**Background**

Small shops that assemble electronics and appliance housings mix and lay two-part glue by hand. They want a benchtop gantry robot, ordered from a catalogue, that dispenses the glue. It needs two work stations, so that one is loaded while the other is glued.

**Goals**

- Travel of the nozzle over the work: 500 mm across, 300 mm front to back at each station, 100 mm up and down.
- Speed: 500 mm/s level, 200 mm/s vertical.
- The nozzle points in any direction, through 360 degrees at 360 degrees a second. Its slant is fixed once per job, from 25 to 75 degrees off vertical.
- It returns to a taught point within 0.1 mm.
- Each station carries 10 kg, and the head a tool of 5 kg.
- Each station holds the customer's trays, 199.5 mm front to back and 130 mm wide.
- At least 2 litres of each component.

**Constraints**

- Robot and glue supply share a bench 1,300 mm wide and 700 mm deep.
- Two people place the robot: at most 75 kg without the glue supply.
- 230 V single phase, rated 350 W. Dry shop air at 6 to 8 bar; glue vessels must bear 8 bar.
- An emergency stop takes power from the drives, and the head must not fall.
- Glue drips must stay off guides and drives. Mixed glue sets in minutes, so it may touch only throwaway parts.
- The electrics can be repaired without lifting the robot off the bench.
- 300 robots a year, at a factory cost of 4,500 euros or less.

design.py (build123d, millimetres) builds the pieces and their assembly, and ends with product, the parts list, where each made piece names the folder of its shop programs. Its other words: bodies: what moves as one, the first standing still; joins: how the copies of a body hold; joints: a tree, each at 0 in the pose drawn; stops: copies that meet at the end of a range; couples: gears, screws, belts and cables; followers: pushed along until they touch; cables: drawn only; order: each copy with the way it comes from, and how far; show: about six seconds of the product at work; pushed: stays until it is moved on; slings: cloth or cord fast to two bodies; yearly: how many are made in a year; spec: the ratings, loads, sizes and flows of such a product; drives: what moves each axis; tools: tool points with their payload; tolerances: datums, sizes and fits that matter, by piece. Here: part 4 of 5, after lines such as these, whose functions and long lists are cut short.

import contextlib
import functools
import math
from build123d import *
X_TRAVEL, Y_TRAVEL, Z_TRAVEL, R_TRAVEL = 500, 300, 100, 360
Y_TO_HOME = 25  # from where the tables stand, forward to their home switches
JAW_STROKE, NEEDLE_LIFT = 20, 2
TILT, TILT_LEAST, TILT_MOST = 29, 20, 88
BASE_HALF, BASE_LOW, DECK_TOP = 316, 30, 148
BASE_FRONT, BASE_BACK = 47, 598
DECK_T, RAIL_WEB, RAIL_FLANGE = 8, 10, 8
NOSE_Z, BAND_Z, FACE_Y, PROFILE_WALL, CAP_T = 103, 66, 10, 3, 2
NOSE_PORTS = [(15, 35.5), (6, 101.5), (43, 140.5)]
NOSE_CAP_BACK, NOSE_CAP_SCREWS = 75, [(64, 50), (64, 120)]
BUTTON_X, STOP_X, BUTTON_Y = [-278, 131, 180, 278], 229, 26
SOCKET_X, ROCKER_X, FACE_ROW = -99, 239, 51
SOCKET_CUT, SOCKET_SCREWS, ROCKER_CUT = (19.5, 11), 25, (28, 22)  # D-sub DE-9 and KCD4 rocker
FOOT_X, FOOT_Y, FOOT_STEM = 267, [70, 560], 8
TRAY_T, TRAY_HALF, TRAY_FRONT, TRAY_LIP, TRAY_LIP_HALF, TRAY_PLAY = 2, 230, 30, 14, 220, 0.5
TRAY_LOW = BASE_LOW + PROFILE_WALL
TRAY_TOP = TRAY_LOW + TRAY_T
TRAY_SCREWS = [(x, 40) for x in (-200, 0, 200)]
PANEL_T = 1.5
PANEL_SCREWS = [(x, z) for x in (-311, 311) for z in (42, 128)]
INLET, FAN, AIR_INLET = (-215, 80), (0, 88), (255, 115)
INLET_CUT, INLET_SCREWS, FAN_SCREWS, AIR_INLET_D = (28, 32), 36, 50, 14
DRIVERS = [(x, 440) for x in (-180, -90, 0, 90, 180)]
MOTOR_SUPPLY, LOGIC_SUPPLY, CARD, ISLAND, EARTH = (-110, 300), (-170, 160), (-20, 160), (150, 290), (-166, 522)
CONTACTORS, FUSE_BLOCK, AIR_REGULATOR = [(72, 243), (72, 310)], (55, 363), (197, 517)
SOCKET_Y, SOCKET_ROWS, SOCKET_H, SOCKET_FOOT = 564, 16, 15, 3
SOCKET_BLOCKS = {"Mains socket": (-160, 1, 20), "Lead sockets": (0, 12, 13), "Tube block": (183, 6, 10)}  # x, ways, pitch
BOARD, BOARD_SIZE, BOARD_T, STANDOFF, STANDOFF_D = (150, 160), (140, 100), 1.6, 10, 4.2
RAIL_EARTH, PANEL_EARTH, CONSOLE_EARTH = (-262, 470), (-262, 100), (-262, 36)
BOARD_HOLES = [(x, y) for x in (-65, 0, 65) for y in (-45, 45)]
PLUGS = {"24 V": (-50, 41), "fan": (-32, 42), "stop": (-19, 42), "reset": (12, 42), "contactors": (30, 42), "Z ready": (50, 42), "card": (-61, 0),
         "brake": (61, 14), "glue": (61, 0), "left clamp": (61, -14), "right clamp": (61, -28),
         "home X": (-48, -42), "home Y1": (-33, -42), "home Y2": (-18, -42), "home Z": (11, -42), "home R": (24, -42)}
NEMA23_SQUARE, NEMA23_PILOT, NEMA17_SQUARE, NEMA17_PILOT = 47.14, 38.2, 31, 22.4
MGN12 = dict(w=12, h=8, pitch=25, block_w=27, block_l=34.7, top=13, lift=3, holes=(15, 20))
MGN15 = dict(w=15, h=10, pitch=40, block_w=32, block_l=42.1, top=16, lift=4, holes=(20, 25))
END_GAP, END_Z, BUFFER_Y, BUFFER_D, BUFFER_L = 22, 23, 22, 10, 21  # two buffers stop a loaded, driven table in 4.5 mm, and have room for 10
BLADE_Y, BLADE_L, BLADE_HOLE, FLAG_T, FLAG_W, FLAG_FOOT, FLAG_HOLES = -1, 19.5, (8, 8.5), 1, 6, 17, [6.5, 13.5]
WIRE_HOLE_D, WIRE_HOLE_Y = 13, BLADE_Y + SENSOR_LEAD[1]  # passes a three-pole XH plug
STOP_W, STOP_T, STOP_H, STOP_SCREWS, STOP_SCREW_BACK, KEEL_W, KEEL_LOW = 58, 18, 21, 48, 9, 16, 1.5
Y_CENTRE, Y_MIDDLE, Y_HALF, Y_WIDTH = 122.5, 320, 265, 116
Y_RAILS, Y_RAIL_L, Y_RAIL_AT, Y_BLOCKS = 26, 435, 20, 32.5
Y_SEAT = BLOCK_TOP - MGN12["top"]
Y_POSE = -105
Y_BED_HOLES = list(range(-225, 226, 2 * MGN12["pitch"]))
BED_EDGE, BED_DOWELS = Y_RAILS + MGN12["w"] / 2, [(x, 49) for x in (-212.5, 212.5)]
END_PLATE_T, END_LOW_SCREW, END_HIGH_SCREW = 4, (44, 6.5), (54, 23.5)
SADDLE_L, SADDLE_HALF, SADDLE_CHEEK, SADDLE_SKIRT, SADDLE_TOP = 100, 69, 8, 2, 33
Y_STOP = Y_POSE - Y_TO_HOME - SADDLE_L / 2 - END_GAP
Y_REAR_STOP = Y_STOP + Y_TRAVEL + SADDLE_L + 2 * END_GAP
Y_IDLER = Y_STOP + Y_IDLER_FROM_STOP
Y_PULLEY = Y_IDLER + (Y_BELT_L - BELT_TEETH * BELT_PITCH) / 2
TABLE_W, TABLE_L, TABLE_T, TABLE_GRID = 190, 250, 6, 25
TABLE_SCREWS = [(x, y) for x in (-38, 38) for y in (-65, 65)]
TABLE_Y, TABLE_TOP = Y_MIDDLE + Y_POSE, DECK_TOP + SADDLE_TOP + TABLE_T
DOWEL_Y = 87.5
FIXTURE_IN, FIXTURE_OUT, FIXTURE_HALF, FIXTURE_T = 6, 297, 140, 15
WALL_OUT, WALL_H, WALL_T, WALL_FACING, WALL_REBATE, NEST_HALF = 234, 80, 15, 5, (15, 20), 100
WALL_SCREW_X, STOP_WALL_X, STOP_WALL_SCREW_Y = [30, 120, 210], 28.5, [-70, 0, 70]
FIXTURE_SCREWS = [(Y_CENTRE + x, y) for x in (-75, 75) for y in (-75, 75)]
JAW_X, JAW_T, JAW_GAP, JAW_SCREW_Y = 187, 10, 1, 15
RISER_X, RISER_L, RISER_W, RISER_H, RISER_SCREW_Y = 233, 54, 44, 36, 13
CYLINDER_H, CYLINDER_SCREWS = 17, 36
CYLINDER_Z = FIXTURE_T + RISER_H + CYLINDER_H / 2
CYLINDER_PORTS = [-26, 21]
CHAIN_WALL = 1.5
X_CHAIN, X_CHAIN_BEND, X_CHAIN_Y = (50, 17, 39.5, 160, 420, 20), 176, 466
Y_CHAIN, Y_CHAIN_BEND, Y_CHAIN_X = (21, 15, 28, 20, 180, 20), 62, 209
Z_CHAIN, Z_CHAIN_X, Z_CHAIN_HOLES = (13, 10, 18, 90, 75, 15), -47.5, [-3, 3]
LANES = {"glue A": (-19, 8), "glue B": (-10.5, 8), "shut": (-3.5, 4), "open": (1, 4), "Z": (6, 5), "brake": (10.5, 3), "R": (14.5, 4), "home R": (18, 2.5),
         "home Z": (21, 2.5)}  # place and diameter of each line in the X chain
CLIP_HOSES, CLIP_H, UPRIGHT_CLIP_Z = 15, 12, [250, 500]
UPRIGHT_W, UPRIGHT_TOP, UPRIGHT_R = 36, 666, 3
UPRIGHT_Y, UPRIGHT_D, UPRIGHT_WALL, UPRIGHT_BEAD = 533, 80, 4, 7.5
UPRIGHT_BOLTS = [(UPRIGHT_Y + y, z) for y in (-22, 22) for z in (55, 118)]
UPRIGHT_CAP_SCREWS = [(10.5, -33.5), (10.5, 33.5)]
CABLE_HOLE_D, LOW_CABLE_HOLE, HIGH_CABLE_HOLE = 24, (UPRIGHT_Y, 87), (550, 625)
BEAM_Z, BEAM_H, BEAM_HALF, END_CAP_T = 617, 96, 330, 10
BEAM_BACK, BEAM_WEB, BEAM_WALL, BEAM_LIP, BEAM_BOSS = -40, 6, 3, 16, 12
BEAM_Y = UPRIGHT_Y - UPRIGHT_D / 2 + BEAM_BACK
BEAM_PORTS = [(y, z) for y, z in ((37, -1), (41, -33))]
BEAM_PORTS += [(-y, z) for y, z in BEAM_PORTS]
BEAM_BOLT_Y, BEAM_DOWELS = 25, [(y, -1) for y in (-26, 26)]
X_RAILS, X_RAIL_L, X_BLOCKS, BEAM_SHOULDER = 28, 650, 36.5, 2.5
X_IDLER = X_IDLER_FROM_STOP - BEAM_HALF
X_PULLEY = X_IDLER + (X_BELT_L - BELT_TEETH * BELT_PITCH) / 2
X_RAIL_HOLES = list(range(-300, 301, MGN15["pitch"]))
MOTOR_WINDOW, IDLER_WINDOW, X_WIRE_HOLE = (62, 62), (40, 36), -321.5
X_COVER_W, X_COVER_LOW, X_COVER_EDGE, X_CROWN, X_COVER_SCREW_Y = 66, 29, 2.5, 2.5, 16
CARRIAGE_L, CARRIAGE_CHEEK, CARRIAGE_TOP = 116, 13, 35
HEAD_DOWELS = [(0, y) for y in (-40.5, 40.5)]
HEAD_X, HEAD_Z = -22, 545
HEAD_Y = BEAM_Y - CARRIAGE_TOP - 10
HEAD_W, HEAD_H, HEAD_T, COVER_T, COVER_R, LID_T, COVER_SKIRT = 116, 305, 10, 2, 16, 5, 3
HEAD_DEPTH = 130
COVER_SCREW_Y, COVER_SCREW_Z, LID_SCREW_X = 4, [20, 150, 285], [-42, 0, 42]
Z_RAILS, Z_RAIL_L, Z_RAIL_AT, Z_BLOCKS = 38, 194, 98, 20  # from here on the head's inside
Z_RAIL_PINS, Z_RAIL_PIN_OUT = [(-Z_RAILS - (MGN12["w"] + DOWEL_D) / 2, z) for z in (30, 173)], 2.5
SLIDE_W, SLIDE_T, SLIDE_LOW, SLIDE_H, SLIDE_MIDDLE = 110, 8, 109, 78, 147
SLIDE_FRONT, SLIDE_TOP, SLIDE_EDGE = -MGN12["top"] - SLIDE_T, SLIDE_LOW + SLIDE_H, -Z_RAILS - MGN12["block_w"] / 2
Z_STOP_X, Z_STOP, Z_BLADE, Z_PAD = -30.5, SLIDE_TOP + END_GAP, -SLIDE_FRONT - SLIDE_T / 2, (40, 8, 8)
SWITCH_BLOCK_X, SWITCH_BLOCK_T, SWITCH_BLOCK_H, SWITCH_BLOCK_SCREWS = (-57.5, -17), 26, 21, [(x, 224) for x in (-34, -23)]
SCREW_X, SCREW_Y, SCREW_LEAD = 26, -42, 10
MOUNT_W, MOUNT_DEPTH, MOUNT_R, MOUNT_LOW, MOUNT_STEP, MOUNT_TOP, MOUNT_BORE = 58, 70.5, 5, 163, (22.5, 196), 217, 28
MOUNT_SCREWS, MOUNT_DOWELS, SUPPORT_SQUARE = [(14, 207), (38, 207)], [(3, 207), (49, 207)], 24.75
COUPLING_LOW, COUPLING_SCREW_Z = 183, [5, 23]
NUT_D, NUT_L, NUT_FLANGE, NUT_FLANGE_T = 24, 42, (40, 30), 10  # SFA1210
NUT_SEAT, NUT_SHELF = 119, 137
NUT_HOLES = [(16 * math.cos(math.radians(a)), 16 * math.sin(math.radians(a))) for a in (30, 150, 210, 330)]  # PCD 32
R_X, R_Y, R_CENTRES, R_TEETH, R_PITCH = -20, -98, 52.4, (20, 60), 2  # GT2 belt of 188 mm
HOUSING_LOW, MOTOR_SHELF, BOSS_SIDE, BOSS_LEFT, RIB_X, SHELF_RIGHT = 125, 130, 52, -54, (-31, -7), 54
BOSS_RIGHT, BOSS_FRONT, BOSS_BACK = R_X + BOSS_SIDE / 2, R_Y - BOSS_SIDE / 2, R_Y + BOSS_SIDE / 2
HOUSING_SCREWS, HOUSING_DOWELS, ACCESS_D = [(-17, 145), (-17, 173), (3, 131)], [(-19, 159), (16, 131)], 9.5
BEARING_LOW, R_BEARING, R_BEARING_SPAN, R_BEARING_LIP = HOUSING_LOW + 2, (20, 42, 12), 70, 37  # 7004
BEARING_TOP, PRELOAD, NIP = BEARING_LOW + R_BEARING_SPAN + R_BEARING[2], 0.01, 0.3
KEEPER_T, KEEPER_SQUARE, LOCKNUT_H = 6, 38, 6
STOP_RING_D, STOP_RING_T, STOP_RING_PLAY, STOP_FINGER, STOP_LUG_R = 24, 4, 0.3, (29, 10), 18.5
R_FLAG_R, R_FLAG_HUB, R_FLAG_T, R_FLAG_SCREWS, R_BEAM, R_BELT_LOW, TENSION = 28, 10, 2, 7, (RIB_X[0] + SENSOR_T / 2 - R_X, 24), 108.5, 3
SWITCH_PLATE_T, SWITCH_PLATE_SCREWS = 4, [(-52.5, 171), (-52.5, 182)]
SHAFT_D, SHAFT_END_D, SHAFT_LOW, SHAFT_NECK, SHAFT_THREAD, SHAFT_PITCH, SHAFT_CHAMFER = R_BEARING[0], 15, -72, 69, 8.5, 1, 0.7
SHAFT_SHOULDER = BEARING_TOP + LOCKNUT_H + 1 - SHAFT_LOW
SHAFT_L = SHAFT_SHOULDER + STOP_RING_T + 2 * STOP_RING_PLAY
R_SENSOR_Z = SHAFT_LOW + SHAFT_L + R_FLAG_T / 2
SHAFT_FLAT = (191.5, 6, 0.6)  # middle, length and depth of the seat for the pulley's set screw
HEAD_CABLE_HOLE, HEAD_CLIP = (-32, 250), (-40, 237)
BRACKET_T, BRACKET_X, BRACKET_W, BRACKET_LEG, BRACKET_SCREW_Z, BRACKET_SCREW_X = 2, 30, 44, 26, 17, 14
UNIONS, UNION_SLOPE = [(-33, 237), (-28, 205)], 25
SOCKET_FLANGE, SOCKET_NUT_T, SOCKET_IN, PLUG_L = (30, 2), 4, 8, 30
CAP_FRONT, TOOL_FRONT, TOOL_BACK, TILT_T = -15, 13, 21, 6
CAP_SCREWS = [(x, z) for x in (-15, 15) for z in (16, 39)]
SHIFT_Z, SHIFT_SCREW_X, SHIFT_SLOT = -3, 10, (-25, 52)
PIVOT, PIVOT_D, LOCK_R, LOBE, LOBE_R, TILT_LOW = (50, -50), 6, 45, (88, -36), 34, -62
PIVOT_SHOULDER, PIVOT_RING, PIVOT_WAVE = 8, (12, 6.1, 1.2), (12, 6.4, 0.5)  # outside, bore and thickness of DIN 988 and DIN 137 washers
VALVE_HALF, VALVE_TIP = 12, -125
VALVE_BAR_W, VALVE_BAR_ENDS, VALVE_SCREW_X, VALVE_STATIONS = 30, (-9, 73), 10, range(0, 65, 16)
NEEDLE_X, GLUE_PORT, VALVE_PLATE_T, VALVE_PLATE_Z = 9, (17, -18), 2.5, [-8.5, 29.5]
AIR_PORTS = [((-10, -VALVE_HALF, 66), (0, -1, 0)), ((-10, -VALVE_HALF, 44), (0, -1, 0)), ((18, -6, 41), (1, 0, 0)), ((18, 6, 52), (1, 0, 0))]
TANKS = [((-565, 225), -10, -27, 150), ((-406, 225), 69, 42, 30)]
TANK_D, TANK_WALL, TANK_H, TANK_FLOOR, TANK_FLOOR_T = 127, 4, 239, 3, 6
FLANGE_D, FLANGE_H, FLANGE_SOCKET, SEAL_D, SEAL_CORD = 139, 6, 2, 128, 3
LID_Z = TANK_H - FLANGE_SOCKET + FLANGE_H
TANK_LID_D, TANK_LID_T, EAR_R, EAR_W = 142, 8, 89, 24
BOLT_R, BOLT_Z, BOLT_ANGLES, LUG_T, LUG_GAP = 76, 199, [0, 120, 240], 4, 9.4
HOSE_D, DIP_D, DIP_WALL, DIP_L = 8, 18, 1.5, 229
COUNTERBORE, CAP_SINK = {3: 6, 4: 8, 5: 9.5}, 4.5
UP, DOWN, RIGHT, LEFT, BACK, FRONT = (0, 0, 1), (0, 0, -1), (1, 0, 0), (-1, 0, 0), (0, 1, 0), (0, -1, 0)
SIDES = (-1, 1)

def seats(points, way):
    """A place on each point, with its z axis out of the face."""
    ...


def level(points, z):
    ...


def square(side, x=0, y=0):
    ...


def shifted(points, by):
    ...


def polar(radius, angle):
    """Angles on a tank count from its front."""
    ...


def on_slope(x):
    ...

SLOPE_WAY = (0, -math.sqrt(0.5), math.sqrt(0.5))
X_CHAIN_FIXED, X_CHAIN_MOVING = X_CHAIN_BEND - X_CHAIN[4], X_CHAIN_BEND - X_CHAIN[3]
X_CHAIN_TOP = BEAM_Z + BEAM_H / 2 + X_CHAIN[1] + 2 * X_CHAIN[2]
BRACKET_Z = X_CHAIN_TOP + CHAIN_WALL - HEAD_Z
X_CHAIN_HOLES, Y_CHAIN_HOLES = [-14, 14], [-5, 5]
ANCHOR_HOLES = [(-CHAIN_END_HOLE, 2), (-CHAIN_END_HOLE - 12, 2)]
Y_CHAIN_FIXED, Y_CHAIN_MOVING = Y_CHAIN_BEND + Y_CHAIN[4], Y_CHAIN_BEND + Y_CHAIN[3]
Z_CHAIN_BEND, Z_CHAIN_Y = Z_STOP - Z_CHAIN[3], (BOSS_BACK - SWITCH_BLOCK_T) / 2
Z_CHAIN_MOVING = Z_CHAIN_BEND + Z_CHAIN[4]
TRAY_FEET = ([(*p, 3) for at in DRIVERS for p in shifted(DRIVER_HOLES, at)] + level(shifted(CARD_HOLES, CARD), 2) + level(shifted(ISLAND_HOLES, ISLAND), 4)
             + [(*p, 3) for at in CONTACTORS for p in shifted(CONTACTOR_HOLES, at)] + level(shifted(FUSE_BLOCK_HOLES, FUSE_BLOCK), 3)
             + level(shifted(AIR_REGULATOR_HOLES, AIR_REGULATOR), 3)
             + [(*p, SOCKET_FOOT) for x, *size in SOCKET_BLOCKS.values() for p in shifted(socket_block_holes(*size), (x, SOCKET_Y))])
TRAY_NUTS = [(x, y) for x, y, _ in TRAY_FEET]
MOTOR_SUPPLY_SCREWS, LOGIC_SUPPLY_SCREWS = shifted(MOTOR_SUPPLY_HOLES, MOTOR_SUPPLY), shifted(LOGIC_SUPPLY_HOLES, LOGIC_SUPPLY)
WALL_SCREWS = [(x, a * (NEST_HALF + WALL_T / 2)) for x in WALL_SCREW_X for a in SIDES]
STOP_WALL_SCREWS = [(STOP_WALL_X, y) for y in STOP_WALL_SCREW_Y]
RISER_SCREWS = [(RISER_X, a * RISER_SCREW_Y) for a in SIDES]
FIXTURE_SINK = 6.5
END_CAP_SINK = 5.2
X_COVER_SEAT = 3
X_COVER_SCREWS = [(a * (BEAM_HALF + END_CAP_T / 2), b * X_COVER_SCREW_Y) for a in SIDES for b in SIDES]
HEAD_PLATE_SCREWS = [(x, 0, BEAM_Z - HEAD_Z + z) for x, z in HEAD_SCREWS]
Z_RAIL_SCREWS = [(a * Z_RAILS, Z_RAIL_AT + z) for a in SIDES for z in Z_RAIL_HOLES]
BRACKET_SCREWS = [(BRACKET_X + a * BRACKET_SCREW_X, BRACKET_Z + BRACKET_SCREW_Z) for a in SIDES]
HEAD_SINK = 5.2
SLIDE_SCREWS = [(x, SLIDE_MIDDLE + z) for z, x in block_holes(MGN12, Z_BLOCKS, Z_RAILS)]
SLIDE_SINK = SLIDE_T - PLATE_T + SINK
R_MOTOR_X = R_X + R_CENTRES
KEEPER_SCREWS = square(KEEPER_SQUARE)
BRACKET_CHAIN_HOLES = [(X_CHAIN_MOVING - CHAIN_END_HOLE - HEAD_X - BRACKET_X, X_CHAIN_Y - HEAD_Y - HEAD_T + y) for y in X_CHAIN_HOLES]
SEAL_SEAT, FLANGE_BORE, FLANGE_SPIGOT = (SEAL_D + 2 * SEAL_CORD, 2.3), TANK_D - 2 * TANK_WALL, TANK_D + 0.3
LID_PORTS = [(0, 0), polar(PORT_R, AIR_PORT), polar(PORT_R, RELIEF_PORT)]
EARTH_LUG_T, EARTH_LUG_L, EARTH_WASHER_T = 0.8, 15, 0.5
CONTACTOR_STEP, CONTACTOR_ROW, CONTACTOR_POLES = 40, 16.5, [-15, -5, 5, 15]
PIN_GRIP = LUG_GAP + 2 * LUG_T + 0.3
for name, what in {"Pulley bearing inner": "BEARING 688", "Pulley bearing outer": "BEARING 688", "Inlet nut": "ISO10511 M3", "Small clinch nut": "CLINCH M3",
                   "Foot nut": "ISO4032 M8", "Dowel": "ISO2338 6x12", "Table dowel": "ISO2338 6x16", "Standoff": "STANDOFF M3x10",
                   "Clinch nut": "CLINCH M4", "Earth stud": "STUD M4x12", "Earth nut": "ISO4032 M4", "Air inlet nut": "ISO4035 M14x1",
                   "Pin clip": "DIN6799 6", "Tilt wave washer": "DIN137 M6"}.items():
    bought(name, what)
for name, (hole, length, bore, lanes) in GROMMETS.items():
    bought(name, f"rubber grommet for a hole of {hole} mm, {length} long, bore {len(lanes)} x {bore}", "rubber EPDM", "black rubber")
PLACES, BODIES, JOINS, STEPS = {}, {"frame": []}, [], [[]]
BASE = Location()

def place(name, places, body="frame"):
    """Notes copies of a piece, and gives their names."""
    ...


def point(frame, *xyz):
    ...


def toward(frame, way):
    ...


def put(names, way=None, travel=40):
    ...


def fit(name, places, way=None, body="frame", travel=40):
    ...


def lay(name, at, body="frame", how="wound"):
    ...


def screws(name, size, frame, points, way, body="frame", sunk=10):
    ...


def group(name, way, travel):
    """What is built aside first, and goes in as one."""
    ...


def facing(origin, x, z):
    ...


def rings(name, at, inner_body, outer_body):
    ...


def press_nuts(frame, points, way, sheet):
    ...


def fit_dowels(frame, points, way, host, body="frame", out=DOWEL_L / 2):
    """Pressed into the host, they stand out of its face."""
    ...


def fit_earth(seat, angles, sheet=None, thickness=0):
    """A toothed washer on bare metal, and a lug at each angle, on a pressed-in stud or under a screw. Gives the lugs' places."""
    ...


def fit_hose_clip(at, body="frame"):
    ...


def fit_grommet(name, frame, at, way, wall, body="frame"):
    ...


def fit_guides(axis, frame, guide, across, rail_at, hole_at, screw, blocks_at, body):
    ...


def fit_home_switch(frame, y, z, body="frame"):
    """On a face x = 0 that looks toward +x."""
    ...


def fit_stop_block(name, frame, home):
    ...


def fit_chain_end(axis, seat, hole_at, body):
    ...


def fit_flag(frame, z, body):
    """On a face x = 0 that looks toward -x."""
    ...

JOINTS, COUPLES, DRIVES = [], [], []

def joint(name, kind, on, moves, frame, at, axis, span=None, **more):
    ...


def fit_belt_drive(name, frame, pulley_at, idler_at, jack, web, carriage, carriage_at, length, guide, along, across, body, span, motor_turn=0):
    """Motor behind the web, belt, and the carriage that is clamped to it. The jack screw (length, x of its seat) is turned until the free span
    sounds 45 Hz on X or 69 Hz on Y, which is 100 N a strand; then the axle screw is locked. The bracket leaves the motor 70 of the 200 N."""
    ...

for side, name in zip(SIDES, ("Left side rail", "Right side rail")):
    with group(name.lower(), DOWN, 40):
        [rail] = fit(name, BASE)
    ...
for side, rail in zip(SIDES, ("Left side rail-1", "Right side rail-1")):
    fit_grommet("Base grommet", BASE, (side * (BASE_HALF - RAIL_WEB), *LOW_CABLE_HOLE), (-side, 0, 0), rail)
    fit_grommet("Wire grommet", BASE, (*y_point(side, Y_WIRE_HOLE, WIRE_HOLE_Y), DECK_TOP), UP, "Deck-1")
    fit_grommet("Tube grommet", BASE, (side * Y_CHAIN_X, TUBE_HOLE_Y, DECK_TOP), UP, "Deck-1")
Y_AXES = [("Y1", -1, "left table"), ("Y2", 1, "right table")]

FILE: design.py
for name, side, body in Y_AXES:
    frame = facing((side * Y_CENTRE, Y_MIDDLE, DECK_TOP), BACK, UP)
    fit_dowels(frame, level(BED_DOWELS, 0), UP, "Deck-1")
    fit("Y bed", [frame, frame * Rot(0, 0, 180)], UP)
    under_rail = [s for s in Y_BED_HOLES if s > Y_RAIL_AT - Y_RAIL_L / 2]
    fit_guides("Y", frame, MGN12, Y_RAILS, Y_RAIL_AT, under_rail, "ISO4762 M3x16", [Y_POSE + Y_BLOCKS, Y_POSE - Y_BLOCKS], body)
    screws("Bed screw", "ISO4762 M3x12", frame, [(Y_BED_HOLES[0], a * Y_RAILS, Y_SEAT) for a in SIDES], UP)
    fit_stop_block(name, frame * Pos(Y_STOP, 0, 0), home=True)
    fit_stop_block(name, frame * Pos(Y_REAR_STOP, 0, 0) * Rot(0, 0, 180), home=False)
    fit_belt_drive(name, frame, Y_PULLEY, Y_IDLER, (35, Y_STOP - STOP_T), DECK_T, "Y saddle", Y_POSE, SADDLE_L, MGN12, Y_BLOCKS, Y_RAILS, body,
                   [-Y_TO_HOME, Y_TRAVEL - Y_TO_HOME], 180)
    for end in SIDES:
        way, face = (end, 0, 0), end * (Y_HALF + END_PLATE_T)
        fit("Y end plate", frame * facing((end * Y_HALF, 0, 0), (0, end, 0), way), toward(frame, way))
        screws("End plate screw", "ISO7380 M4x10", frame, [(face, a * END_LOW_SCREW[0], END_LOW_SCREW[1]) for a in SIDES], way)
    fit("Y cover", frame, UP)
    for end in SIDES:
        screws("Y cover screw", "ISO7380 M3x10", frame, [(end * (Y_HALF + END_PLATE_T), a * END_HIGH_SCREW[0], END_HIGH_SCREW[1]) for a in SIDES], (end, 0, 0))
    fit_chain_end("Y", facing((side * Y_CHAIN_X, Y_CHAIN_FIXED, DECK_TOP), FRONT, UP), Y_CHAIN_HOLES, "frame")
    top = frame * Pos(Y_POSE, 0, SADDLE_TOP)
    table = fit("Table", top, UP, body)
    screws("Table screw", "ISO10642 M4x12", top, level(TABLE_SCREWS, TABLE_T), UP, body)
    JOINS.extend([pin, table[0], "press"] for pin in fit("Table dowel", [top * Pos(a * DOWEL_Y, 0, 0) for a in SIDES], UP, body))

# ---- Feet
for k, at in enumerate((side * FOOT_X, y) for side in SIDES for y in FOOT_Y):
    with group(f"foot {k + 1}", DOWN, 20):
        fit("Foot", Pos(*at, 0))
        fit("Foot nut", Pos(*at, BASE_LOW) * Rot(180, 0, 0), UP)

# ---- Bridge and X axis
X_AXIS = facing((0, BEAM_Y, BEAM_Z), RIGHT, FRONT)
UPRIGHT_X = BASE_HALF + UPRIGHT_W / 2
for side, name in zip(SIDES, ("Left upright", "Right upright")):
    fit(name, Pos(side * UPRIGHT_X, UPRIGHT_Y, BASE_LOW), (side, 0, 0))
    fit_grommet("Upright grommet", BASE, (side * BASE_HALF, *HIGH_CABLE_HOLE), (-side, 0, 0), name + "-1")
    screws("Upright bolt", "ISO4762 M8x14", BASE, [(side * (BASE_HALF + UPRIGHT_WALL), y, z) for y, z in UPRIGHT_BOLTS], (side, 0, 0), sunk=UPRIGHT_W)
with group("beam", FRONT, 40):
    fit("Beam", X_AXIS)
    fit_grommet("Wire grommet", X_AXIS, (X_WIRE_HOLE, WIRE_HOLE_Y, 0), UP, "Beam-1")
    fit_guides("X", X_AXIS, MGN15, X_RAILS, 0, X_RAIL_HOLES, "ISO4762 M3x12", [HEAD_X + X_BLOCKS, HEAD_X - X_BLOCKS], "carriage")
    for k, way in enumerate((LEFT, RIGHT)):
        end = X_AXIS * Rot(0, 0, 180 * k) * Pos(-BEAM_HALF, 0, 0)
        with group(f"end cap {k + 1}", way, 30):
            [cap] = fit("Beam end cap", end)
            fit_dowels(end, [(0, y, z) for y, z in BEAM_DOWELS], RIGHT, cap)
            fit_dowels(end, [(-END_CAP_T / 2, 0, BEAM_BACK)], DOWN, cap, out=UPRIGHT_WALL + 1)
            if way == LEFT:
                fit_home_switch(end, BLADE_Y, END_Z)
        screws("End cap screw", "ISO4762 M5x16", end, [(END_CAP_SINK - END_CAP_T, y, z) for y, z in BEAM_PORTS], LEFT)
screws("Beam bolt", "ISO4762 M5x16", X_AXIS, [(a * (BEAM_HALF + END_CAP_T / 2), b * BEAM_BOLT_Y, BEAM_BACK - UPRIGHT_WALL) for a in SIDES for b in SIDES],
       DOWN, sunk=UPRIGHT_D)
for turn in (0, 180):
    top = Pos(0, UPRIGHT_Y, UPRIGHT_TOP) * Rot(0, 0, turn) * Pos(UPRIGHT_X, 0, 0)
    fit("Upright cap", top, UP)
    screws("Upright cap screw", "ISO7380 M3x8", top, level(UPRIGHT_CAP_SCREWS, CAP_T), UP)
for z in UPRIGHT_CLIP_Z:
    fit_hose_clip(facing((-UPRIGHT_X, UPRIGHT_Y + UPRIGHT_D / 2, z), RIGHT, BACK))
fit_belt_drive("X", X_AXIS, X_PULLEY, X_IDLER, (30, END_CAP_SINK - END_CAP_T - BEAM_HALF), BEAM_WEB, "X carriage", HEAD_X, CARRIAGE_L, MGN15, X_BLOCKS, X_RAILS,
               "carriage", [-X_TRAVEL / 2 - HEAD_X, X_TRAVEL / 2 - HEAD_X])
fit("X cover", X_AXIS * Pos(0, 0, X_COVER_LOW), FRONT)
screws("X cover screw", "ISO4762 M3x8", X_AXIS, level(X_COVER_SCREWS, X_COVER_LOW + X_COVER_SEAT), UP)

# ---- Z axis
HEAD = Pos(HEAD_X, HEAD_Y, HEAD_Z)
SCREW = HEAD * Pos(SCREW_X, SCREW_Y, 0)
Z_HOME = HEAD * facing((Z_STOP_X, 0, Z_STOP), DOWN, FRONT)
fit_dowels(X_AXIS * Pos(HEAD_X, 0, 0), level(HEAD_DOWELS, CARRIAGE_TOP), UP, "X carriage-1", "carriage")
with group("head plate", FRONT, 30):
    fit("Head plate", HEAD, None, "carriage")
    fit_dowels(HEAD, [(x, 0, z) for x, z in Z_RAIL_PINS], FRONT, "Head plate-1", "carriage", Z_RAIL_PIN_OUT)
    fit_dowels(HEAD, [(x, 0, z) for x, z in MOUNT_DOWELS], FRONT, "Head plate-1", "carriage")
    HEAD_SOCKET = HEAD * facing((HEAD_CABLE_HOLE[0], HEAD_T, HEAD_CABLE_HOLE[1]), RIGHT, BACK)
    fit("Head socket", HEAD_SOCKET, BACK, "carriage")
    fit("Head socket nut", HEAD_SOCKET * Pos(0, 0, -HEAD_T - SOCKET_NUT_T), FRONT, "carriage")
    fit("Z rail", [HEAD * facing((a * Z_RAILS, 0, Z_RAIL_AT), DOWN, FRONT) for a in SIDES], FRONT, "carriage")
    screws("Z rail screw", "ISO4762 M3x10", HEAD, [(x, 4.5 - MGN12["h"], z) for x, z in Z_RAIL_SCREWS], FRONT, "carriage")
    for z in (SLIDE_MIDDLE + Z_BLOCKS, SLIDE_MIDDLE - Z_BLOCKS):
        fit("Z block", [HEAD * facing((a * Z_RAILS, 0, z), DOWN, FRONT) for a in SIDES], DOWN, "slide", z + 20)
screws("Head screw", "ISO4762 M5x16", HEAD, [(x, HEAD_SINK, z) for x, _, z in HEAD_PLATE_SCREWS], FRONT, "carriage")
with group("Z switch", FRONT, 40):
    fit("Z switch block", Z_HOME, None, "carriage")
    fit_home_switch(Z_HOME, BLADE_Y, Z_BLADE, "carriage")
    fit_chain_end("Z", HEAD * facing((Z_CHAIN_X, -SWITCH_BLOCK_T, Z_STOP), DOWN, FRONT), Z_CHAIN_HOLES, "carriage")
screws("Switch block screw", "ISO4762 M4x30", HEAD, [(x, CAP_SINK - SWITCH_BLOCK_T, z) for x, z in SWITCH_BLOCK_SCREWS], FRONT, "carriage")
with group("slide", FRONT, 40):
    fit("Z slide", HEAD, None, "slide")
    fit_dowels(HEAD, [(x, SLIDE_FRONT, z) for x, z in HOUSING_DOWELS], FRONT, "Z slide-1", "slide")
    fit_flag(Z_HOME * Pos(END_GAP, 0, 0), Z_BLADE, "slide")
screws("Block screw, thread lock", "ISO4762 M3x6", HEAD, [(x, SLIDE_FRONT + SLIDE_SINK, z) for x, z in SLIDE_SCREWS], FRONT, "slide")
with group("Z mount", FRONT, 80):
    fit("Z motor mount", HEAD, None, "carriage")
    JOINS.append([*fit("Z buffer pad", HEAD * Pos(SCREW_X, -Z_BLADE, MOUNT_STEP[1] - Z_PAD[2]), DOWN, "carriage"), "Z motor mount-1", "glue"])
    put(place("Screw support", SCREW * Pos(0, 0, MOUNT_LOW), "carriage") + place("Support core", SCREW * Pos(0, 0, MOUNT_LOW), "Z screw"), DOWN)
    screws("Support screw", "ISO4762 M3x10", SCREW, level(square(SUPPORT_SQUARE), MOUNT_LOW - 5), DOWN, "carriage")
screws("Mount screw", "ISO4762 M5x20", HEAD, [(x, HEAD_T, z) for x, z in MOUNT_SCREWS], BACK, "carriage")

# ---- R axis: a unit of its own, which goes onto the slide's dowels from the front
SPINDLE, R_DRIVE = HEAD * Pos(R_X, R_Y, 0), HEAD * Pos(R_MOTOR_X, R_Y, 0)
R_HOME = SPINDLE * facing((RIB_X[0] - R_X, R_BEAM[1], R_SENSOR_Z), RIGHT, FRONT)
R_HUB, STOP_RING_Z = R_BELT_LOW + 7.3, SHAFT_LOW + SHAFT_SHOULDER + STOP_RING_PLAY
with group("R unit", FRONT, 120):
    fit("Spindle housing", HEAD, None, "slide")
    put(rings("R bearing", SPINDLE * Pos(0, 0, BEARING_LOW), "spindle", "slide"), UP, 90)
    fit("Bearing spacer", SPINDLE * Pos(0, 0, BEARING_LOW + R_BEARING[2]), UP, "slide", 80)
    fit("Inner spacer", SPINDLE * Pos(0, 0, BEARING_LOW + R_BEARING[2]), UP, "spindle", 80)
    put(rings("R bearing", SPINDLE * Pos(0, 0, BEARING_TOP - R_BEARING[2]), "spindle", "slide"), UP)
    face = R_DRIVE * Pos(0, 0, MOTOR_SHELF) * Rot(0, 180, 0)
    r_motor = put(place("R motor", face, "slide") + place("R motor shaft", face, "R rotor"), UP, 110)
    screws("R motor screw", "ISO4762 M3x8", R_DRIVE, level(square(NEMA17_SQUARE), HOUSING_LOW), DOWN, "slide")
    fit("R motor pulley", R_DRIVE * Pos(0, 0, R_HUB) * Rot(0, 180, 0), DOWN, "R rotor")
    screws("R pulley set screw, thread lock", "ISO4026 M3x5", R_DRIVE, [(0, -7, R_HUB + 3.5)], FRONT, "R rotor")
    with group("spindle", DOWN, 120):
        fit("R shaft", SPINDLE * Pos(0, 0, SHAFT_LOW), None, "spindle")
        fit("R shaft pulley", SPINDLE * Pos(0, 0, R_HUB) * Rot(0, 180, 0), UP, "spindle", 120)
        screws("Shaft set screw, thread lock", "ISO4026 M4x6", SPINDLE, [(0, SHAFT_FLAT[2] - SHAFT_D / 2 - 6, R_HUB + 3.5)], FRONT, "spindle")
        fit("R circlip", SPINDLE * Pos(0, 0, BEARING_LOW), UP, "spindle", 100)
    fit("R locknut, thread lock", SPINDLE * Pos(0, 0, BEARING_TOP), UP, "spindle")
    fit("Bearing cap", SPINDLE * Pos(0, 0, BEARING_TOP), UP, "slide")
    cap_screws = screws("Bearing cap screw, thread lock", "ISO4762 M4x16", SPINDLE, level(KEEPER_SCREWS, BEARING_TOP + KEEPER_T), UP, "slide")
    lay("R belt", SPINDLE * Pos(0, 0, R_BELT_LOW), "slide")  # slipped over both pulleys, then tightened at the motor's slots
    fit("R stop ring", SPINDLE * Pos(0, 0, STOP_RING_Z), UP, "stop ring")
    flag = SPINDLE * Pos(0, 0, SHAFT_LOW + SHAFT_L)
    fit("R flag", flag, UP, "spindle")
    screws("R flag screw, thread lock", "ISO7380 M3x8", flag, [(0, a * R_FLAG_SCREWS / 2, R_FLAG_T) for a in SIDES], UP, "spindle")
    screws("R stop screw, thread lock", "ISO7380 M3x6", flag, [(STOP_LUG_R, 0, R_FLAG_T)], UP, "spindle")
    with group("R switch", BACK, 40):
        fit("R switch plate", HEAD * facing((RIB_X[0] - SWITCH_PLATE_T, 0, 0), BACK, RIGHT), None, "slide")
        fit_home_switch(R_HOME, 0, 0, "slide")
    screws("Switch plate screw", "ISO7380 M4x10", HEAD, [(RIB_X[0] - SWITCH_PLATE_T, y, z) for y, z in SWITCH_PLATE_SCREWS], LEFT, "slide")
    fit_chain_end("Z", HEAD * facing((Z_CHAIN_X, BOSS_BACK, Z_CHAIN_MOVING), DOWN, BACK), Z_CHAIN_HOLES, "slide")
screws("Housing screw", "ISO4762 M5x16", HEAD, [(x, SLIDE_FRONT + SLIDE_T, z) for x, z in HOUSING_SCREWS], BACK, "slide", 25)
lay("Z drag chain", HEAD * facing((Z_CHAIN_X, Z_CHAIN_Y, Z_CHAIN_BEND), DOWN, BACK), "carriage", "threaded")

# ---- Z drive: the screw comes from below and the motor from above, so either is changed with the slide left on its rails
put(place("Ball screw", SCREW * Pos(0, 0, MOUNT_LOW - 9), "Z screw") + place("Ball nut", SCREW * Pos(0, 0, NUT_SEAT), "slide"), DOWN, 200)
screws("Ball nut screw", "ISO4762 M4x20", SCREW, level(NUT_HOLES, NUT_SEAT - NUT_FLANGE_T), DOWN, "slide")
fit("Coupling", SCREW * Pos(0, 0, COUPLING_LOW), UP, "Z screw")
z_motor = put(place("Z motor", SCREW * Pos(0, 0, MOUNT_TOP) * Rot(180, 0, 0), "carriage") + place("Z motor shaft",
        SCREW * Pos(0, 0, MOUNT_TOP) * Rot(0, 180, 0), "Z screw"), UP, 115)
screws("Motor screw", "ISO4762 M4x12", SCREW, level(square(NEMA23_SQUARE), MOUNT_TOP + 5), UP, "carriage")
screws("Coupling set screw, thread lock", "ISO4026 M4x6", SCREW, [(0, -flat - 6, COUPLING_LOW + z) for flat, z in zip((2.5, 3.5), COUPLING_SCREW_Z)], FRONT,
       "Z screw", 25)

# ---- Head covers and the X chain
with group("head floor", DOWN, 90):
    fit("Head floor", HEAD * Pos(0, 0, -LID_T), None, "carriage")
    JOINS.append([*fit("Z buffer pad", HEAD * Pos(0, -Z_BLADE, 0), UP, "carriage"), "Head floor-1", "glue"])
screws("Lid screw", "ISO10642 M4x12", HEAD, [(x, COVER_SCREW_Y, -LID_T) for x in LID_SCREW_X], DOWN, "carriage")
fit("Head lid", HEAD * Pos(0, 0, HEAD_H), UP, "carriage")
screws("Lid screw", "ISO10642 M4x12", HEAD, [(x, COVER_SCREW_Y, HEAD_H + LID_T) for x in LID_SCREW_X], UP, "carriage")
with group("head cover", FRONT, 140):
    fit("Head cover", HEAD, None, "carriage")
    press_nuts(HEAD, [(x, -HEAD_DEPTH, z) for x, z in UNIONS], BACK, "Head cover-1")
    press_nuts(HEAD, [(-HEAD_W / 2, *HEAD_CLIP)], RIGHT, "Head cover-1")
for side in SIDES:
    screws("Head cover screw", "ISO10642 M3x8", HEAD, [(side * (HEAD_W / 2 + COVER_T), COVER_SCREW_Y, z) for z in COVER_SCREW_Z], (side, 0, 0), "carriage")
UNION_AT = [HEAD * facing((x, -HEAD_DEPTH - COVER_T, z), RIGHT, FRONT) * Rot(0, 0, -UNION_SLOPE) for x, z in UNIONS]
fit("Y union", UNION_AT, FRONT, "carriage")
screws("Union screw", "ISO7380 M3x14", BASE, [point(at, 0, 0, 9) for at in UNION_AT], FRONT, "carriage")
CLIP_AT = HEAD * facing((-HEAD_W / 2 - COVER_T, *HEAD_CLIP), UP, LEFT)
fit_hose_clip(CLIP_AT, "carriage")
BRACKET = HEAD * Pos(BRACKET_X, HEAD_T, BRACKET_Z)
with group("chain bracket", BACK, 30):
    fit("Chain bracket", BRACKET, None, "carriage")
    press_nuts(BRACKET, level(BRACKET_CHAIN_HOLES, BRACKET_T), UP, "Chain bracket-1")
    fit("X chain end", Pos(X_CHAIN_MOVING, X_CHAIN_Y, X_CHAIN_TOP) * Rot(180, 0, 0), DOWN, "carriage")
    screws("X chain screw", "ISO7380 M3x6", BRACKET, level(BRACKET_CHAIN_HOLES, -CHAIN_WALL), DOWN, "carriage")
screws("Bracket screw, thread lock", "ISO7380 M4x8", HEAD, [(x, HEAD_T + BRACKET_T, z) for x, z in BRACKET_SCREWS], BACK, "carriage")
ANCHOR = Pos(X_CHAIN_FIXED, X_CHAIN_Y, BEAM_Z + BEAM_H / 2)
fit("X chain anchor", ANCHOR, UP)
screws("X chain screw", "ISO7380 M3x6", ANCHOR, level(ANCHOR_HOLES, CHAIN_WALL), UP)
fit("Head plug", HEAD_SOCKET * Pos(0, 0, SOCKET_FLANGE[1]), BACK, "carriage")
X_LOOP_Z = X_CHAIN_TOP - X_CHAIN[1] / 2 - X_CHAIN[2]
lay("X drag chain", Pos(X_CHAIN_BEND, X_CHAIN_Y, X_LOOP_Z), how="threaded")

# ---- Tool and valve
TOOL = SPINDLE * Pos(0, 0, SHAFT_LOW)
VALVE = TOOL * Pos(PIVOT[0], 0, PIVOT[1]) * Rot(0, TILT, 0)
TILT_BACK, NEEDLES = TOOL_BACK + TILT_T, ["needle A", "needle B"]
fit("Tool plate", TOOL, BACK, "spindle")
fit("Tool cap", TOOL, FRONT, "spindle")
screws("Tool cap screw", "ISO4762 M4x20", TOOL, [(x, CAP_FRONT + CAP_SINK, z) for x, z in CAP_SCREWS], FRONT, "spindle")
JOINS.extend([half, "R shaft-1", "clamp"] for half in ("Tool plate-1", "Tool cap-1"))
fit("Tilt plate", TOOL * facing((0, TILT_BACK, 0), RIGHT, FRONT), BACK, "spindle")
screws("Shift screw", "ISO7380 M5x12", TOOL, [(a * SHIFT_SCREW_X, TILT_BACK, SHIFT_Z) for a in SIDES], BACK, "spindle")
slant = lambda angle: (math.cos(math.radians(angle)), 0, math.sin(math.radians(angle)))
AIR_ELBOWS = [VALVE * facing(at, slant(TILT) if way == FRONT else UP, way) for at, way in AIR_PORTS]
GLUE_ELBOWS = [VALVE * facing((a * GLUE_PORT[0], -VALVE_HALF, GLUE_PORT[1]), slant(2 * TILT), FRONT) for a in SIDES]
with group("valve", FRONT, 40):
    parts = [copy for name in ("Valve cylinders", "Valve body", "Valve chambers", "Valve nose") for copy in place(name, VALVE, "valve")]
    parts += place("Valve plate", [VALVE * Pos(0, 0, z) for z in VALVE_PLATE_Z], "valve")
    parts += place("Valve stroke screw", [VALVE * Pos(a * NEEDLE_X, 0, 73) for a in SIDES], "valve")
    put(parts + [place("Valve needle", VALVE * Pos(a * NEEDLE_X, 0, 0), needle)[0] for a, needle in zip(SIDES, NEEDLES)])
    fit("Valve bar", VALVE, BACK, "valve")
    screws("Valve screw", "ISO4762 M4x12", VALVE, [(a * VALVE_SCREW_X, TOOL_BACK - CAP_SINK, VALVE_STATIONS[0]) for a in SIDES], BACK, "valve")
    for name, elbows in (("Air elbow", AIR_ELBOWS), ("Glue elbow", GLUE_ELBOWS)):
        for at in elbows:
            fit(name, at, toward(at, UP), "valve", 8)
    fit("Mixer", VALVE, toward(VALVE, DOWN), "valve")
    fit("Mixer nut", VALVE, toward(VALVE, DOWN), "valve", 75)
pivot = VALVE * seats([(0, TOOL_BACK, 0)], BACK)[0]
with group("tilt pivot", BACK, 40):
    fit("Tilt pivot screw", pivot, None, "valve")
    fit("Tilt wave washer", pivot * Pos(0, 0, TILT_T + PIVOT_RING[2]), FRONT, "valve", 20)
    fit("Tilt support ring", pivot * Pos(0, 0, TILT_T), FRONT, "valve", 20)
screws("Tilt lock screw", "ISO7380 M5x12", VALVE, [(0, TILT_BACK, LOCK_R)], BACK, "valve")

joint("Z", "slide", "carriage", "slide", HEAD, (0, -MGN12["h"], SLIDE_MIDDLE), UP, [-Z_TRAVEL, 0], after={"X": -70, "Y1": 100})
joint("Z screw", "hinge", "carriage", "Z screw", SCREW, (0, 0, MOUNT_LOW), UP)
joint("R", "hinge", "slide", "spindle", SPINDLE, (0, 0, (BEARING_LOW + BEARING_TOP) / 2), UP, [-R_TRAVEL / 2, R_TRAVEL / 2])
free_turn = round(180 - math.degrees(math.asin((STOP_FINGER[1] + 3) / 2 / STOP_LUG_R)), 1)
joint("R stop", "hinge", "spindle", "stop ring", SPINDLE, (0, 0, STOP_RING_Z + STOP_RING_T / 2), UP, [-free_turn, free_turn])
joint("R rotor", "hinge", "slide", "R rotor", R_DRIVE, (0, 0, MOTOR_SHELF), UP)
joint("tilt", "hinge", "spindle", "valve", VALVE, (0, TOOL_BACK, 0), BACK, [TILT_LEAST - TILT, TILT_MOST - TILT],
      holds_by=["Tilt lock screw-1", "Tilt plate-1"])
COUPLES.append({"follows": "Z screw", "drive": "Z", "ratio": -360 / SCREW_LEAD, "between": ["Ball screw-1", "Ball nut-1"], "unit": True})
COUPLES.append({"follows": "R rotor", "drive": "R", "ratio": R_TEETH[1] / R_TEETH[0], "between": ["R motor pulley-1", "R shaft pulley-1"], "belt": "R belt-1"})
DRIVES.append({"joint": "Z", "by": z_motor, "rated": 250, "peak": 600, "speed": 200, "brake": True})
DRIVES.append({"joint": "R", "by": r_motor, "rated": 0.8, "peak": 1.2, "speed": 360})
for k, needle in enumerate(NEEDLES):
    joint(needle, "slide", "valve", needle, VALVE, (SIDES[k] * NEEDLE_X, 0, 0), UP, [0, NEEDLE_LIFT])
    DRIVES.append({"joint": needle, "by": ["Valve cylinders-1", f"Valve needle-{k + 1}"], "rated": 50, "peak": 53, "speed": 50})

# ---- Fixtures and their chains
CLAMP_ELBOWS, Y_LOOP_Z = {}, DECK_TOP + Y_CHAIN[1] / 2 + Y_CHAIN[2]
SLINGS = [["X drag chain-1", "frame", "carriage"], ["Z drag chain-1", "carriage", "slide"]]
for name, side, body in Y_AXES:
    frame, jaw = Pos(0, TABLE_Y, TABLE_TOP) * Rot(0, 0, 90 - 90 * side), body.replace("table", "clamp")
    top, cylinder = frame * Pos(0, 0, FIXTURE_T), frame * Pos(RISER_X, 0, CYLINDER_Z)
    CLAMP_ELBOWS[side] = [cylinder * facing((x, -21, 0), slant(angle), FRONT) for x, angle in zip(CYLINDER_PORTS, (90, 50 - 20 * side))]
    with group(name + " fixture", UP, 20):
        fit("Fixture base", frame, None, body)
        fit("Riser", top * Pos(RISER_X, 0, 0), UP, body)
        actuator = put(place("Clamp cylinder", cylinder, body) + place("Clamp rods", cylinder, jaw), UP)
        screws("Cylinder screw", "ISO4762 M3x25", cylinder, [(a * CYLINDER_SCREWS / 2, 0, CYLINDER_H / 2) for a in SIDES], UP, body)
        fit("Clamp elbow", CLAMP_ELBOWS[side], toward(frame, FRONT), body, 8)
        fit("Clamp plate", top * Pos(JAW_X, 0, 0), toward(frame, LEFT), jaw)
        screws("Clamp plate screw", "ISO4762 M4x12", cylinder, [(JAW_X - RISER_X - JAW_T + 4.5, a * JAW_SCREW_Y, 0) for a in SIDES], LEFT, jaw)
        fit("Near nest wall", top * Pos(0, -NEST_HALF, 0), UP, body, 90)
        fit("Far nest wall", top * Pos(0, NEST_HALF, 0), UP, body, 90)
        fit("Stop wall", top * Pos(STOP_WALL_X, 0, 0), UP, body, 90)
        screws("Wall screw", "ISO4762 M5x20", frame, level(WALL_SCREWS + STOP_WALL_SCREWS + RISER_SCREWS, FIXTURE_SINK), DOWN, body)
    screws("Fixture screw", "ISO4762 M5x14", frame, level(FIXTURE_SCREWS, FIXTURE_T - FIXTURE_SINK), UP, body, WALL_H + FIXTURE_T)
    fit_chain_end("Y", facing((side * Y_CHAIN_X, Y_CHAIN_MOVING, TABLE_TOP + FIXTURE_T), FRONT, UP), Y_CHAIN_HOLES, body)
    SLINGS.append([*lay("Y drag chain", facing((side * Y_CHAIN_X, Y_CHAIN_BEND, Y_LOOP_Z), FRONT, UP), how="threaded"), "frame", body])
    joint(jaw, "slide", body, jaw, cylinder, (0, 0, 0), LEFT, [0, JAW_STROKE])
    DRIVES.append({"joint": jaw, "by": actuator, "rated": 75, "peak": 78, "speed": 100})

# ---- Console and electrics: one drawer, wired and tried on the bench. To draw it out, take off the rear panel, pull the plugs and tubes
# at the tray's rear edge, and undo the nose caps' four rear screws.
BUTTONS, STOP_BUTTON = [facing(on_slope(x), RIGHT, SLOPE_WAY) for x in BUTTON_X], facing(on_slope(STOP_X), RIGHT, SLOPE_WAY)
ROCKER, SOCKET = facing((ROCKER_X, FACE_Y, FACE_ROW), RIGHT, FRONT), facing((SOCKET_X, FACE_Y + PROFILE_WALL, FACE_ROW), RIGHT, FRONT)
TRAY = Pos(0, 0, TRAY_LOW)

with group("drawer", FRONT, BASE_BACK):
    fit("Front profile", BASE)
    [CONSOLE_LUG] = fit_earth(Pos(*CONSOLE_EARTH, TRAY_LOW), [0], "Front profile-1", PROFILE_WALL)
    fit("Push button", BUTTONS, SLOPE_WAY, travel=45)
    fit("Button nut", [at * Pos(0, 0, -PROFILE_WALL - 3) for at in BUTTONS], toward(STOP_BUTTON, DOWN))
    put(place("Stop button", STOP_BUTTON) + place("Stop button cap", STOP_BUTTON), SLOPE_WAY, 50)
    fit("Stop button nut", STOP_BUTTON * Pos(0, 0, -PROFILE_WALL - 5), toward(STOP_BUTTON, DOWN))
    put(place("Mains switch", ROCKER) + place("Mains switch rocker", ROCKER), FRONT)
    JOINS.append(["Mains switch-1", "Front profile-1", "snap"])
    put(place("Pendant socket", SOCKET) + place("Pendant socket insert", SOCKET), BACK)
    screws("Socket screw", "ISO7380 M3x6", SOCKET, [(a * SOCKET_SCREWS / 2, 0, PROFILE_WALL) for a in SIDES], UP)
    for side in SIDES:
        fit("Nose cap", facing((side * (BASE_HALF + CAP_T / 2) - CAP_T / 2, 0, 0), BACK, RIGHT), (side, 0, 0))
        screws("Nose cap screw", "ISO7380 M4x10", BASE, [(side * (BASE_HALF + CAP_T), y, z) for y, z in NOSE_PORTS], (side, 0, 0))
    with group("electrics", BACK, 30):
        fit("Tray", TRAY)
        pressed = [*fit("Standoff", [TRAY * Pos(*at) for at in shifted(BOARD_HOLES, BOARD)], DOWN)]
        for points, way in ((level(TRAY_NUTS, 0), DOWN), (level(TRAY_SCREWS, TRAY_T), UP)):
            pressed += fit("Clinch nut", [TRAY * at for at in seats(points, way)], way)
        JOINS.extend([copy, "Tray-1", "press"] for copy in pressed)
        TRAY_LUGS = fit_earth(Pos(*EARTH, TRAY_TOP), [-135, 180, 90, -90], "Tray-1", TRAY_T)
        fit("Stepper driver", [Pos(*at, TRAY_TOP) for at in DRIVERS], UP)
        fit("Contactor", [Pos(*at, TRAY_TOP) for at in CONTACTORS], UP)
        fit("Motor supply", Pos(*MOTOR_SUPPLY, TRAY_TOP) * Rot(0, 0, 180), UP)
        for name, at in {"Logic supply": LOGIC_SUPPLY, "Motion card": CARD, "Valve island": ISLAND, "Fuse block": FUSE_BLOCK, "Air regulator": AIR_REGULATOR,
                         **{name: (x, SOCKET_Y) for name, (x, *_) in SOCKET_BLOCKS.items()}}.items():
            fit(name, Pos(*at, TRAY_TOP), UP)
        screws("Electrics screw", "ISO7380 M4x8", Pos(0, 0, TRAY_TOP), TRAY_FEET, UP)
        screws("Motor supply screw, thread lock", "ISO7380 M4x6", TRAY, level(MOTOR_SUPPLY_SCREWS, 0), DOWN)
        screws("Logic supply screw, thread lock", "ISO7380 M3x5", TRAY, level(LOGIC_SUPPLY_SCREWS, 0), DOWN)
        fit("Interface board", TRAY * Pos(*BOARD, STANDOFF), UP)
        screws("Board screw", "ISO7380 M3x6", TRAY, level(shifted(BOARD_HOLES, BOARD), STANDOFF + BOARD_T), UP)
    screws("Tray screw", "ISO7380 M4x8", BASE, level(TRAY_SCREWS, BASE_LOW), DOWN)
for side in SIDES:
    screws("Nose cap screw", "ISO7380 M4x10", BASE, [(side * (BASE_HALF + CAP_T), y, z) for y, z in NOSE_CAP_SCREWS], (side, 0, 0))
REAR = BASE_BACK + PANEL_T
with group("rear panel", BACK, 60):
    fit("Rear panel", facing((0, REAR, 0), RIGHT, FRONT))
    PANEL_LUGS = fit_earth(facing((PANEL_EARTH[0], BASE_BACK, PANEL_EARTH[1]), DOWN, FRONT), [180, 0], "Rear panel-1", PANEL_T)
    fit("Mains inlet", facing((INLET[0], REAR, INLET[1]), LEFT, BACK), BACK, travel=50)
    screws("Inlet screw", "ISO7380 M3x10", BASE, [(INLET[0] + a * INLET_SCREWS / 2, REAR + 3, INLET[1]) for a in SIDES], BACK)
    fit("Inlet nut", [facing((INLET[0] + a * INLET_SCREWS / 2, BASE_BACK, INLET[1]), UP, FRONT) for a in SIDES], FRONT)
    fit("Fan", facing((FAN[0], BASE_BACK, FAN[1]), RIGHT, FRONT), FRONT)
    screws("Panel screw", "ISO7380 M4x8", BASE, [(x, REAR, z) for x, z in square(FAN_SCREWS, *FAN)], BACK)
    fit("Air inlet", facing((AIR_INLET[0], REAR, AIR_INLET[1]), LEFT, BACK), BACK)
    fit("Air inlet nut", facing((AIR_INLET[0], BASE_BACK, AIR_INLET[1]), RIGHT, FRONT), FRONT)
screws("Panel screw", "ISO7380 M4x8", BASE, [(x, REAR, z) for x, z in PANEL_SCREWS], BACK)

# ---- Tanks: TIG-welded, then dressed; the pipe threads are made up with PTFE tape
for k, ((x, y), turn, gauge_turn, cock_turn) in enumerate(TANKS):
    tank = Pos(x, y, 0) * Rot(0, 0, turn)
    hinges, top = [tank * Rot(0, 0, a - 90) * Pos(BOLT_R, 0, BOLT_Z) for a in BOLT_ANGLES], tank * Pos(0, 0, LID_Z + TANK_LID_T)
    with group(f"tank {'AB'[k]}", FRONT, 150):
        shell = fit("Tank shell", tank)[0]
        welded = fit("Tank floor", tank * Pos(0, 0, TANK_FLOOR), DOWN) + fit("Tank flange", tank * Pos(0, 0, TANK_H - FLANGE_SOCKET), UP)
        for at in hinges:
            welded += fit("Tank lug", [at * facing((0, y, 0), RIGHT, FRONT) for y in (-LUG_GAP / 2, LUG_GAP / 2 + LUG_T)], toward(at, RIGHT))
        JOINS.extend([copy, shell, "weld"] for copy in welded)
        for at in hinges:
            pin = at * facing((0, -LUG_GAP / 2 - LUG_T, 0), RIGHT, FRONT)
            fit("Swing bolt", at * Rot(0, 0, 90), toward(at, RIGHT))
            fit("Clevis pin", pin, toward(at, FRONT), travel=25)
            fit("Pin clip", pin * Pos(0, 0, -PIN_GRIP - 0.72) * Rot(0, 0, 180), toward(at, RIGHT), travel=15)
        fit("Lid seal", tank * Pos(0, 0, LID_Z - SEAL_SEAT[1] / 2), UP)
        with group(f"lid {'AB'[k]}", UP, 240):
            lid = fit("Tank lid", tank * Pos(0, 0, LID_Z))
            JOINS.append([*fit("Dip tube", tank * Pos(0, 0, LID_Z - DIP_L), DOWN), *lid, "weld"])
            relief, air = top * Pos(*LID_PORTS[2]), top * Pos(*LID_PORTS[1]) * Rot(0, 0, -turn)
            put(place("Relief valve", relief) + place("Relief valve cap", relief), UP)
            body = air * Rot(0, 0, gauge_turn)
            knob, gauge, cock = body * facing((-22, 0, 30), BACK, LEFT), body * facing((0, -22, 30), RIGHT, FRONT), air * Pos(0, 0, 51) * Rot(0, 0, cock_turn)
            put(place("Regulator", body) + place("Regulator ring", knob) + place("Regulator knob", knob), UP)
            put(place("Push-in fitting", top) + place("Push-in collar", top), UP)  # after the regulator, whose knob swings over this port as it is screwed in
            meter = put(place("Gauge", gauge) + place("Gauge dial", gauge * Pos(0, 0, 19)) + place("Gauge hand", gauge * Pos(0, 0, 20.3) * Rot(0, 0, 205)),
                        toward(gauge, UP))
            JOINS.extend([part, meter[0], "press"] for part in meter[1:])
            JOINS.append([*put(place("Air cock", cock) + place("Air cock lever", cock), UP), "press"])
            put(place("Push-in fitting", cock * Pos(0, 0, 21)) + place("Push-in collar", cock * Pos(0, 0, 21)), UP)
        fit("Eye nut", [top * Pos(*polar(BOLT_R, a)) * Rot(0, 0, spin - turn) for a, spin in zip(BOLT_ANGLES, ((-40, 0, 30), (35, 20, 90))[k])], UP)


# ======================================================================================== Cables, tubes and hoses
# Mains 230 V, 2 A: fused inlet > mains socket > two-pole rocker > logic supply, and through two contactors in series, each breaking live and
#   neutral (20 A), > motor supply. Earth goes from the inlet to the rear panel's stud and the left rail, and by the mains socket to the tray's
#   stud, both supplies and the console. Rails, deck and bridge meet on faces that are left bare.
# 36 V, 9.7 A (motor supply) > fuse block, 5 A a way > five DM542 drivers, 4.2 A each > X, Y1, Y2, Z (3 A) and R (1.5 A) motors.
# 24 V, 3.2 A (logic supply) > interface board > motion card, fan and five home switches; through the stop button's break contact and the
#   contactors' holding poles > their coils (0.25 A), Z brake (0.2 A), glue and both clamp solenoids (0.1 A each). Pressing it cuts the drives,
#   applies the brake, shuts the valve and opens the clamps, until the home button's second contact resets the circuit.
#   The card reads the contactors' mirror contacts, and lets neither in again if one has welded.
# The brake is released only while the Z driver has its 36 V and its alarm contact is closed, whatever the card says.
# Motion card: step and direction to each driver; contactors, brake and three solenoids, and the home signals, by the flat cable to the
#   interface board; four buttons (left start, home, purge, right start) and the pendant socket directly.
# Air: rear inlet > regulator, 5 bar > valve island > each clamp (two tubes and speed controllers) and, by two Y unions, the valve's pistons.
#   Without current each solenoid valve feeds its front port: the clamps' rod ends, and the shut tube, which ends above the pistons.
# On the interface board each pin-out has a plug of its own: stop JST VH, reset JST PH, fan KK 254, Z ready MC 3.5, brake Micro-Fit, 24 V MSTB,
#   and JST XH of two poles for the solenoids, three for the home switches and six for the contactors.
# All that runs from the drawer to the frame parts at the tray's rear edge, and the head's leads part again at the head plug.
# Each tank takes shop air at its own cock > regulator > lid, and that drives the glue: dip tube > hose > needle seat > mixer.
CABLES = []
WIRE, EARTH_WIRE, SIGNAL, TUBE, HOSE = "black rubber", "#7fae2c plastic", "grey plastic", "#dfe4ea plastic", "#e7e6dc plastic"


def lead(d, finish, *way):
    """A cable along corners. A name among them says which body carries those that follow, a number how wide they bend."""
    corners, body, radius = [], "frame", 3.4 * d
    for item in way:
        if isinstance(item, str):
            body = item
        elif isinstance(item, (int, float)):
            radius = item
        else:
            corners.append((body, Vector(*item), radius))
    runs = [b[1] - a[1] for a, b in zip(corners, corners[1:])]
    through = [(corners[0][0], corners[0][1], runs[0])]
    for k, (body, corner, radius) in enumerate(corners[1:-1]):
        before, after = runs[k], runs[k + 1]
        cut = min(radius * math.tan(math.radians(before.get_angle(after)) / 2), (corner - through[-1][1]).length,
                  after.length * (1 if k == len(runs) - 2 else 0.5))
        through += [(body, corner - before.normalized() * cut, before), (body, corner + after.normalized() * cut, after)]
    through.append((corners[-1][0], corners[-1][1], runs[-1]))
    kept = [p for p, q in zip(through, [None, *through]) if q is None or (p[1] - q[1]).length > 0.5]
    CABLES.append({"d": d, "finish": finish, "through": [[body, [round(v, 2) for v in at], [round(v, 3) for v in run.normalized()]] for body, at, run in kept]})


def raised(at, z):
    return at[0], at[1], z


def plug(name):
    return BOARD[0] + PLUGS[name][0], BOARD[1] + PLUGS[name][1], TRAY_LOW + STANDOFF + BOARD_T + 6


def bridge(d, finish, start, end, z=95):
    """Up from one terminal, across under the deck, and down onto the other."""
    lead(d, finish, start, raised(start, z), raised(end, z), end)


def up_from(at, z=95):
    return at, raised(at, z)


def from_lug(lug, z):
    return point(lug, EARTH_LUG_L - 3, 0, 2.2), *up_from(point(lug, EARTH_LUG_L + 12, 0, 2.2), z)


def mouth(elbow, size, out):
    """The last two corners of a tube that goes into an elbow."""
    return point(elbow, size[3] + out, 0, size[2]), point(elbow, size[3] - 3, 0, size[2])


def motor_terminal(k):
    return DRIVERS[k][0] + 30, DRIVERS[k][1] + 33, TRAY_TOP + 38


def strip(at, length, k, z):
    """Down from the height z, and in under the cover of a supply's terminal k. A negative length: the supply is turned round."""
    turn = math.copysign(1, length)
    end, y = at[0] - length / 2, at[1] + turn * 9.5 * k
    return (end - turn * 22, y, z), (end - turn * 22, y, TRAY_TOP + 21.5), (end + turn * 14, y, TRAY_TOP + 21.5)


def pole(k, row, way):
    return CONTACTORS[k][0] + CONTACTOR_POLES[way], CONTACTORS[k][1] + row * CONTACTOR_ROW, TRAY_TOP + CONTACTOR_STEP - 2


TRAY_SIDE, FRAME_SIDE = SIDES
WAYS = {"Mains socket": ["mains"], "Lead sockets": ["Y1", "Z", "brake", "R", "home R", "home Z", "home X", "home Y1", "fan", "home Y2", "X", "Y2"],
        "Tube block": ["left clamp 1", "left clamp 2", "shut", "open", "right clamp 1", "right clamp 2"]}


def edge_socket(name, row=FRAME_SIDE):
    [(names, (x, ways, pitch))] = [(names, SOCKET_BLOCKS[holder]) for holder, names in WAYS.items() if name in names]
    return x + pitch * (names.index(name) - (ways - 1) / 2), SOCKET_Y + row * SOCKET_ROWS / 2, TRAY_TOP + SOCKET_H - 3


def climb(side, y, z):
    """Into an upright at its foot, and out at its top; y and z are the place in the bundle."""
    x = side * UPRIGHT_X - z / 2
    return [(side * 270, LOW_CABLE_HOLE[0] + y, LOW_CABLE_HOLE[1] + z), (x, LOW_CABLE_HOLE[0] + y, LOW_CABLE_HOLE[1] + z), (x, LOW_CABLE_HOLE[0] + y, 300),
            (x, HIGH_CABLE_HOLE[0] + y, 450), (x, HIGH_CABLE_HOLE[0] + y, HIGH_CABLE_HOLE[1] + z)]


def x_chain(x, y, lane, d):
    """Over the beam's rear edge and through the X chain."""
    low, high, far, lane = X_LOOP_Z - X_CHAIN[2], X_LOOP_Z + X_CHAIN[2], X_CHAIN_BEND + X_CHAIN[2] - 0.8, X_CHAIN_Y + lane
    return [(x, y, low), (x, lane, low), "carriage", X_CHAIN[2], (far, lane, low), (far, lane, high), 3.4 * d]


def to_upright(name, y, z, across=112):
    """From the tray's rear edge, behind the left table's motor, and up the left upright."""
    start = edge_socket(name)
    return [*up_from(start, across + z), (-170, start[1] + y / 2, across + z), (-215, LOW_CABLE_HOLE[0] + y, 104 + z), *climb(-1, y, z)]


def to_head(name, y, z, x, across=112):
    rear = HIGH_CABLE_HOLE[0] + y
    return [*to_upright(name, y, z, across), (x, rear, HIGH_CABLE_HOLE[1] + z), *x_chain(x, rear, *LANES[name])]


def in_head(x, y, z):
    return tuple(point(HEAD, x, y, z))
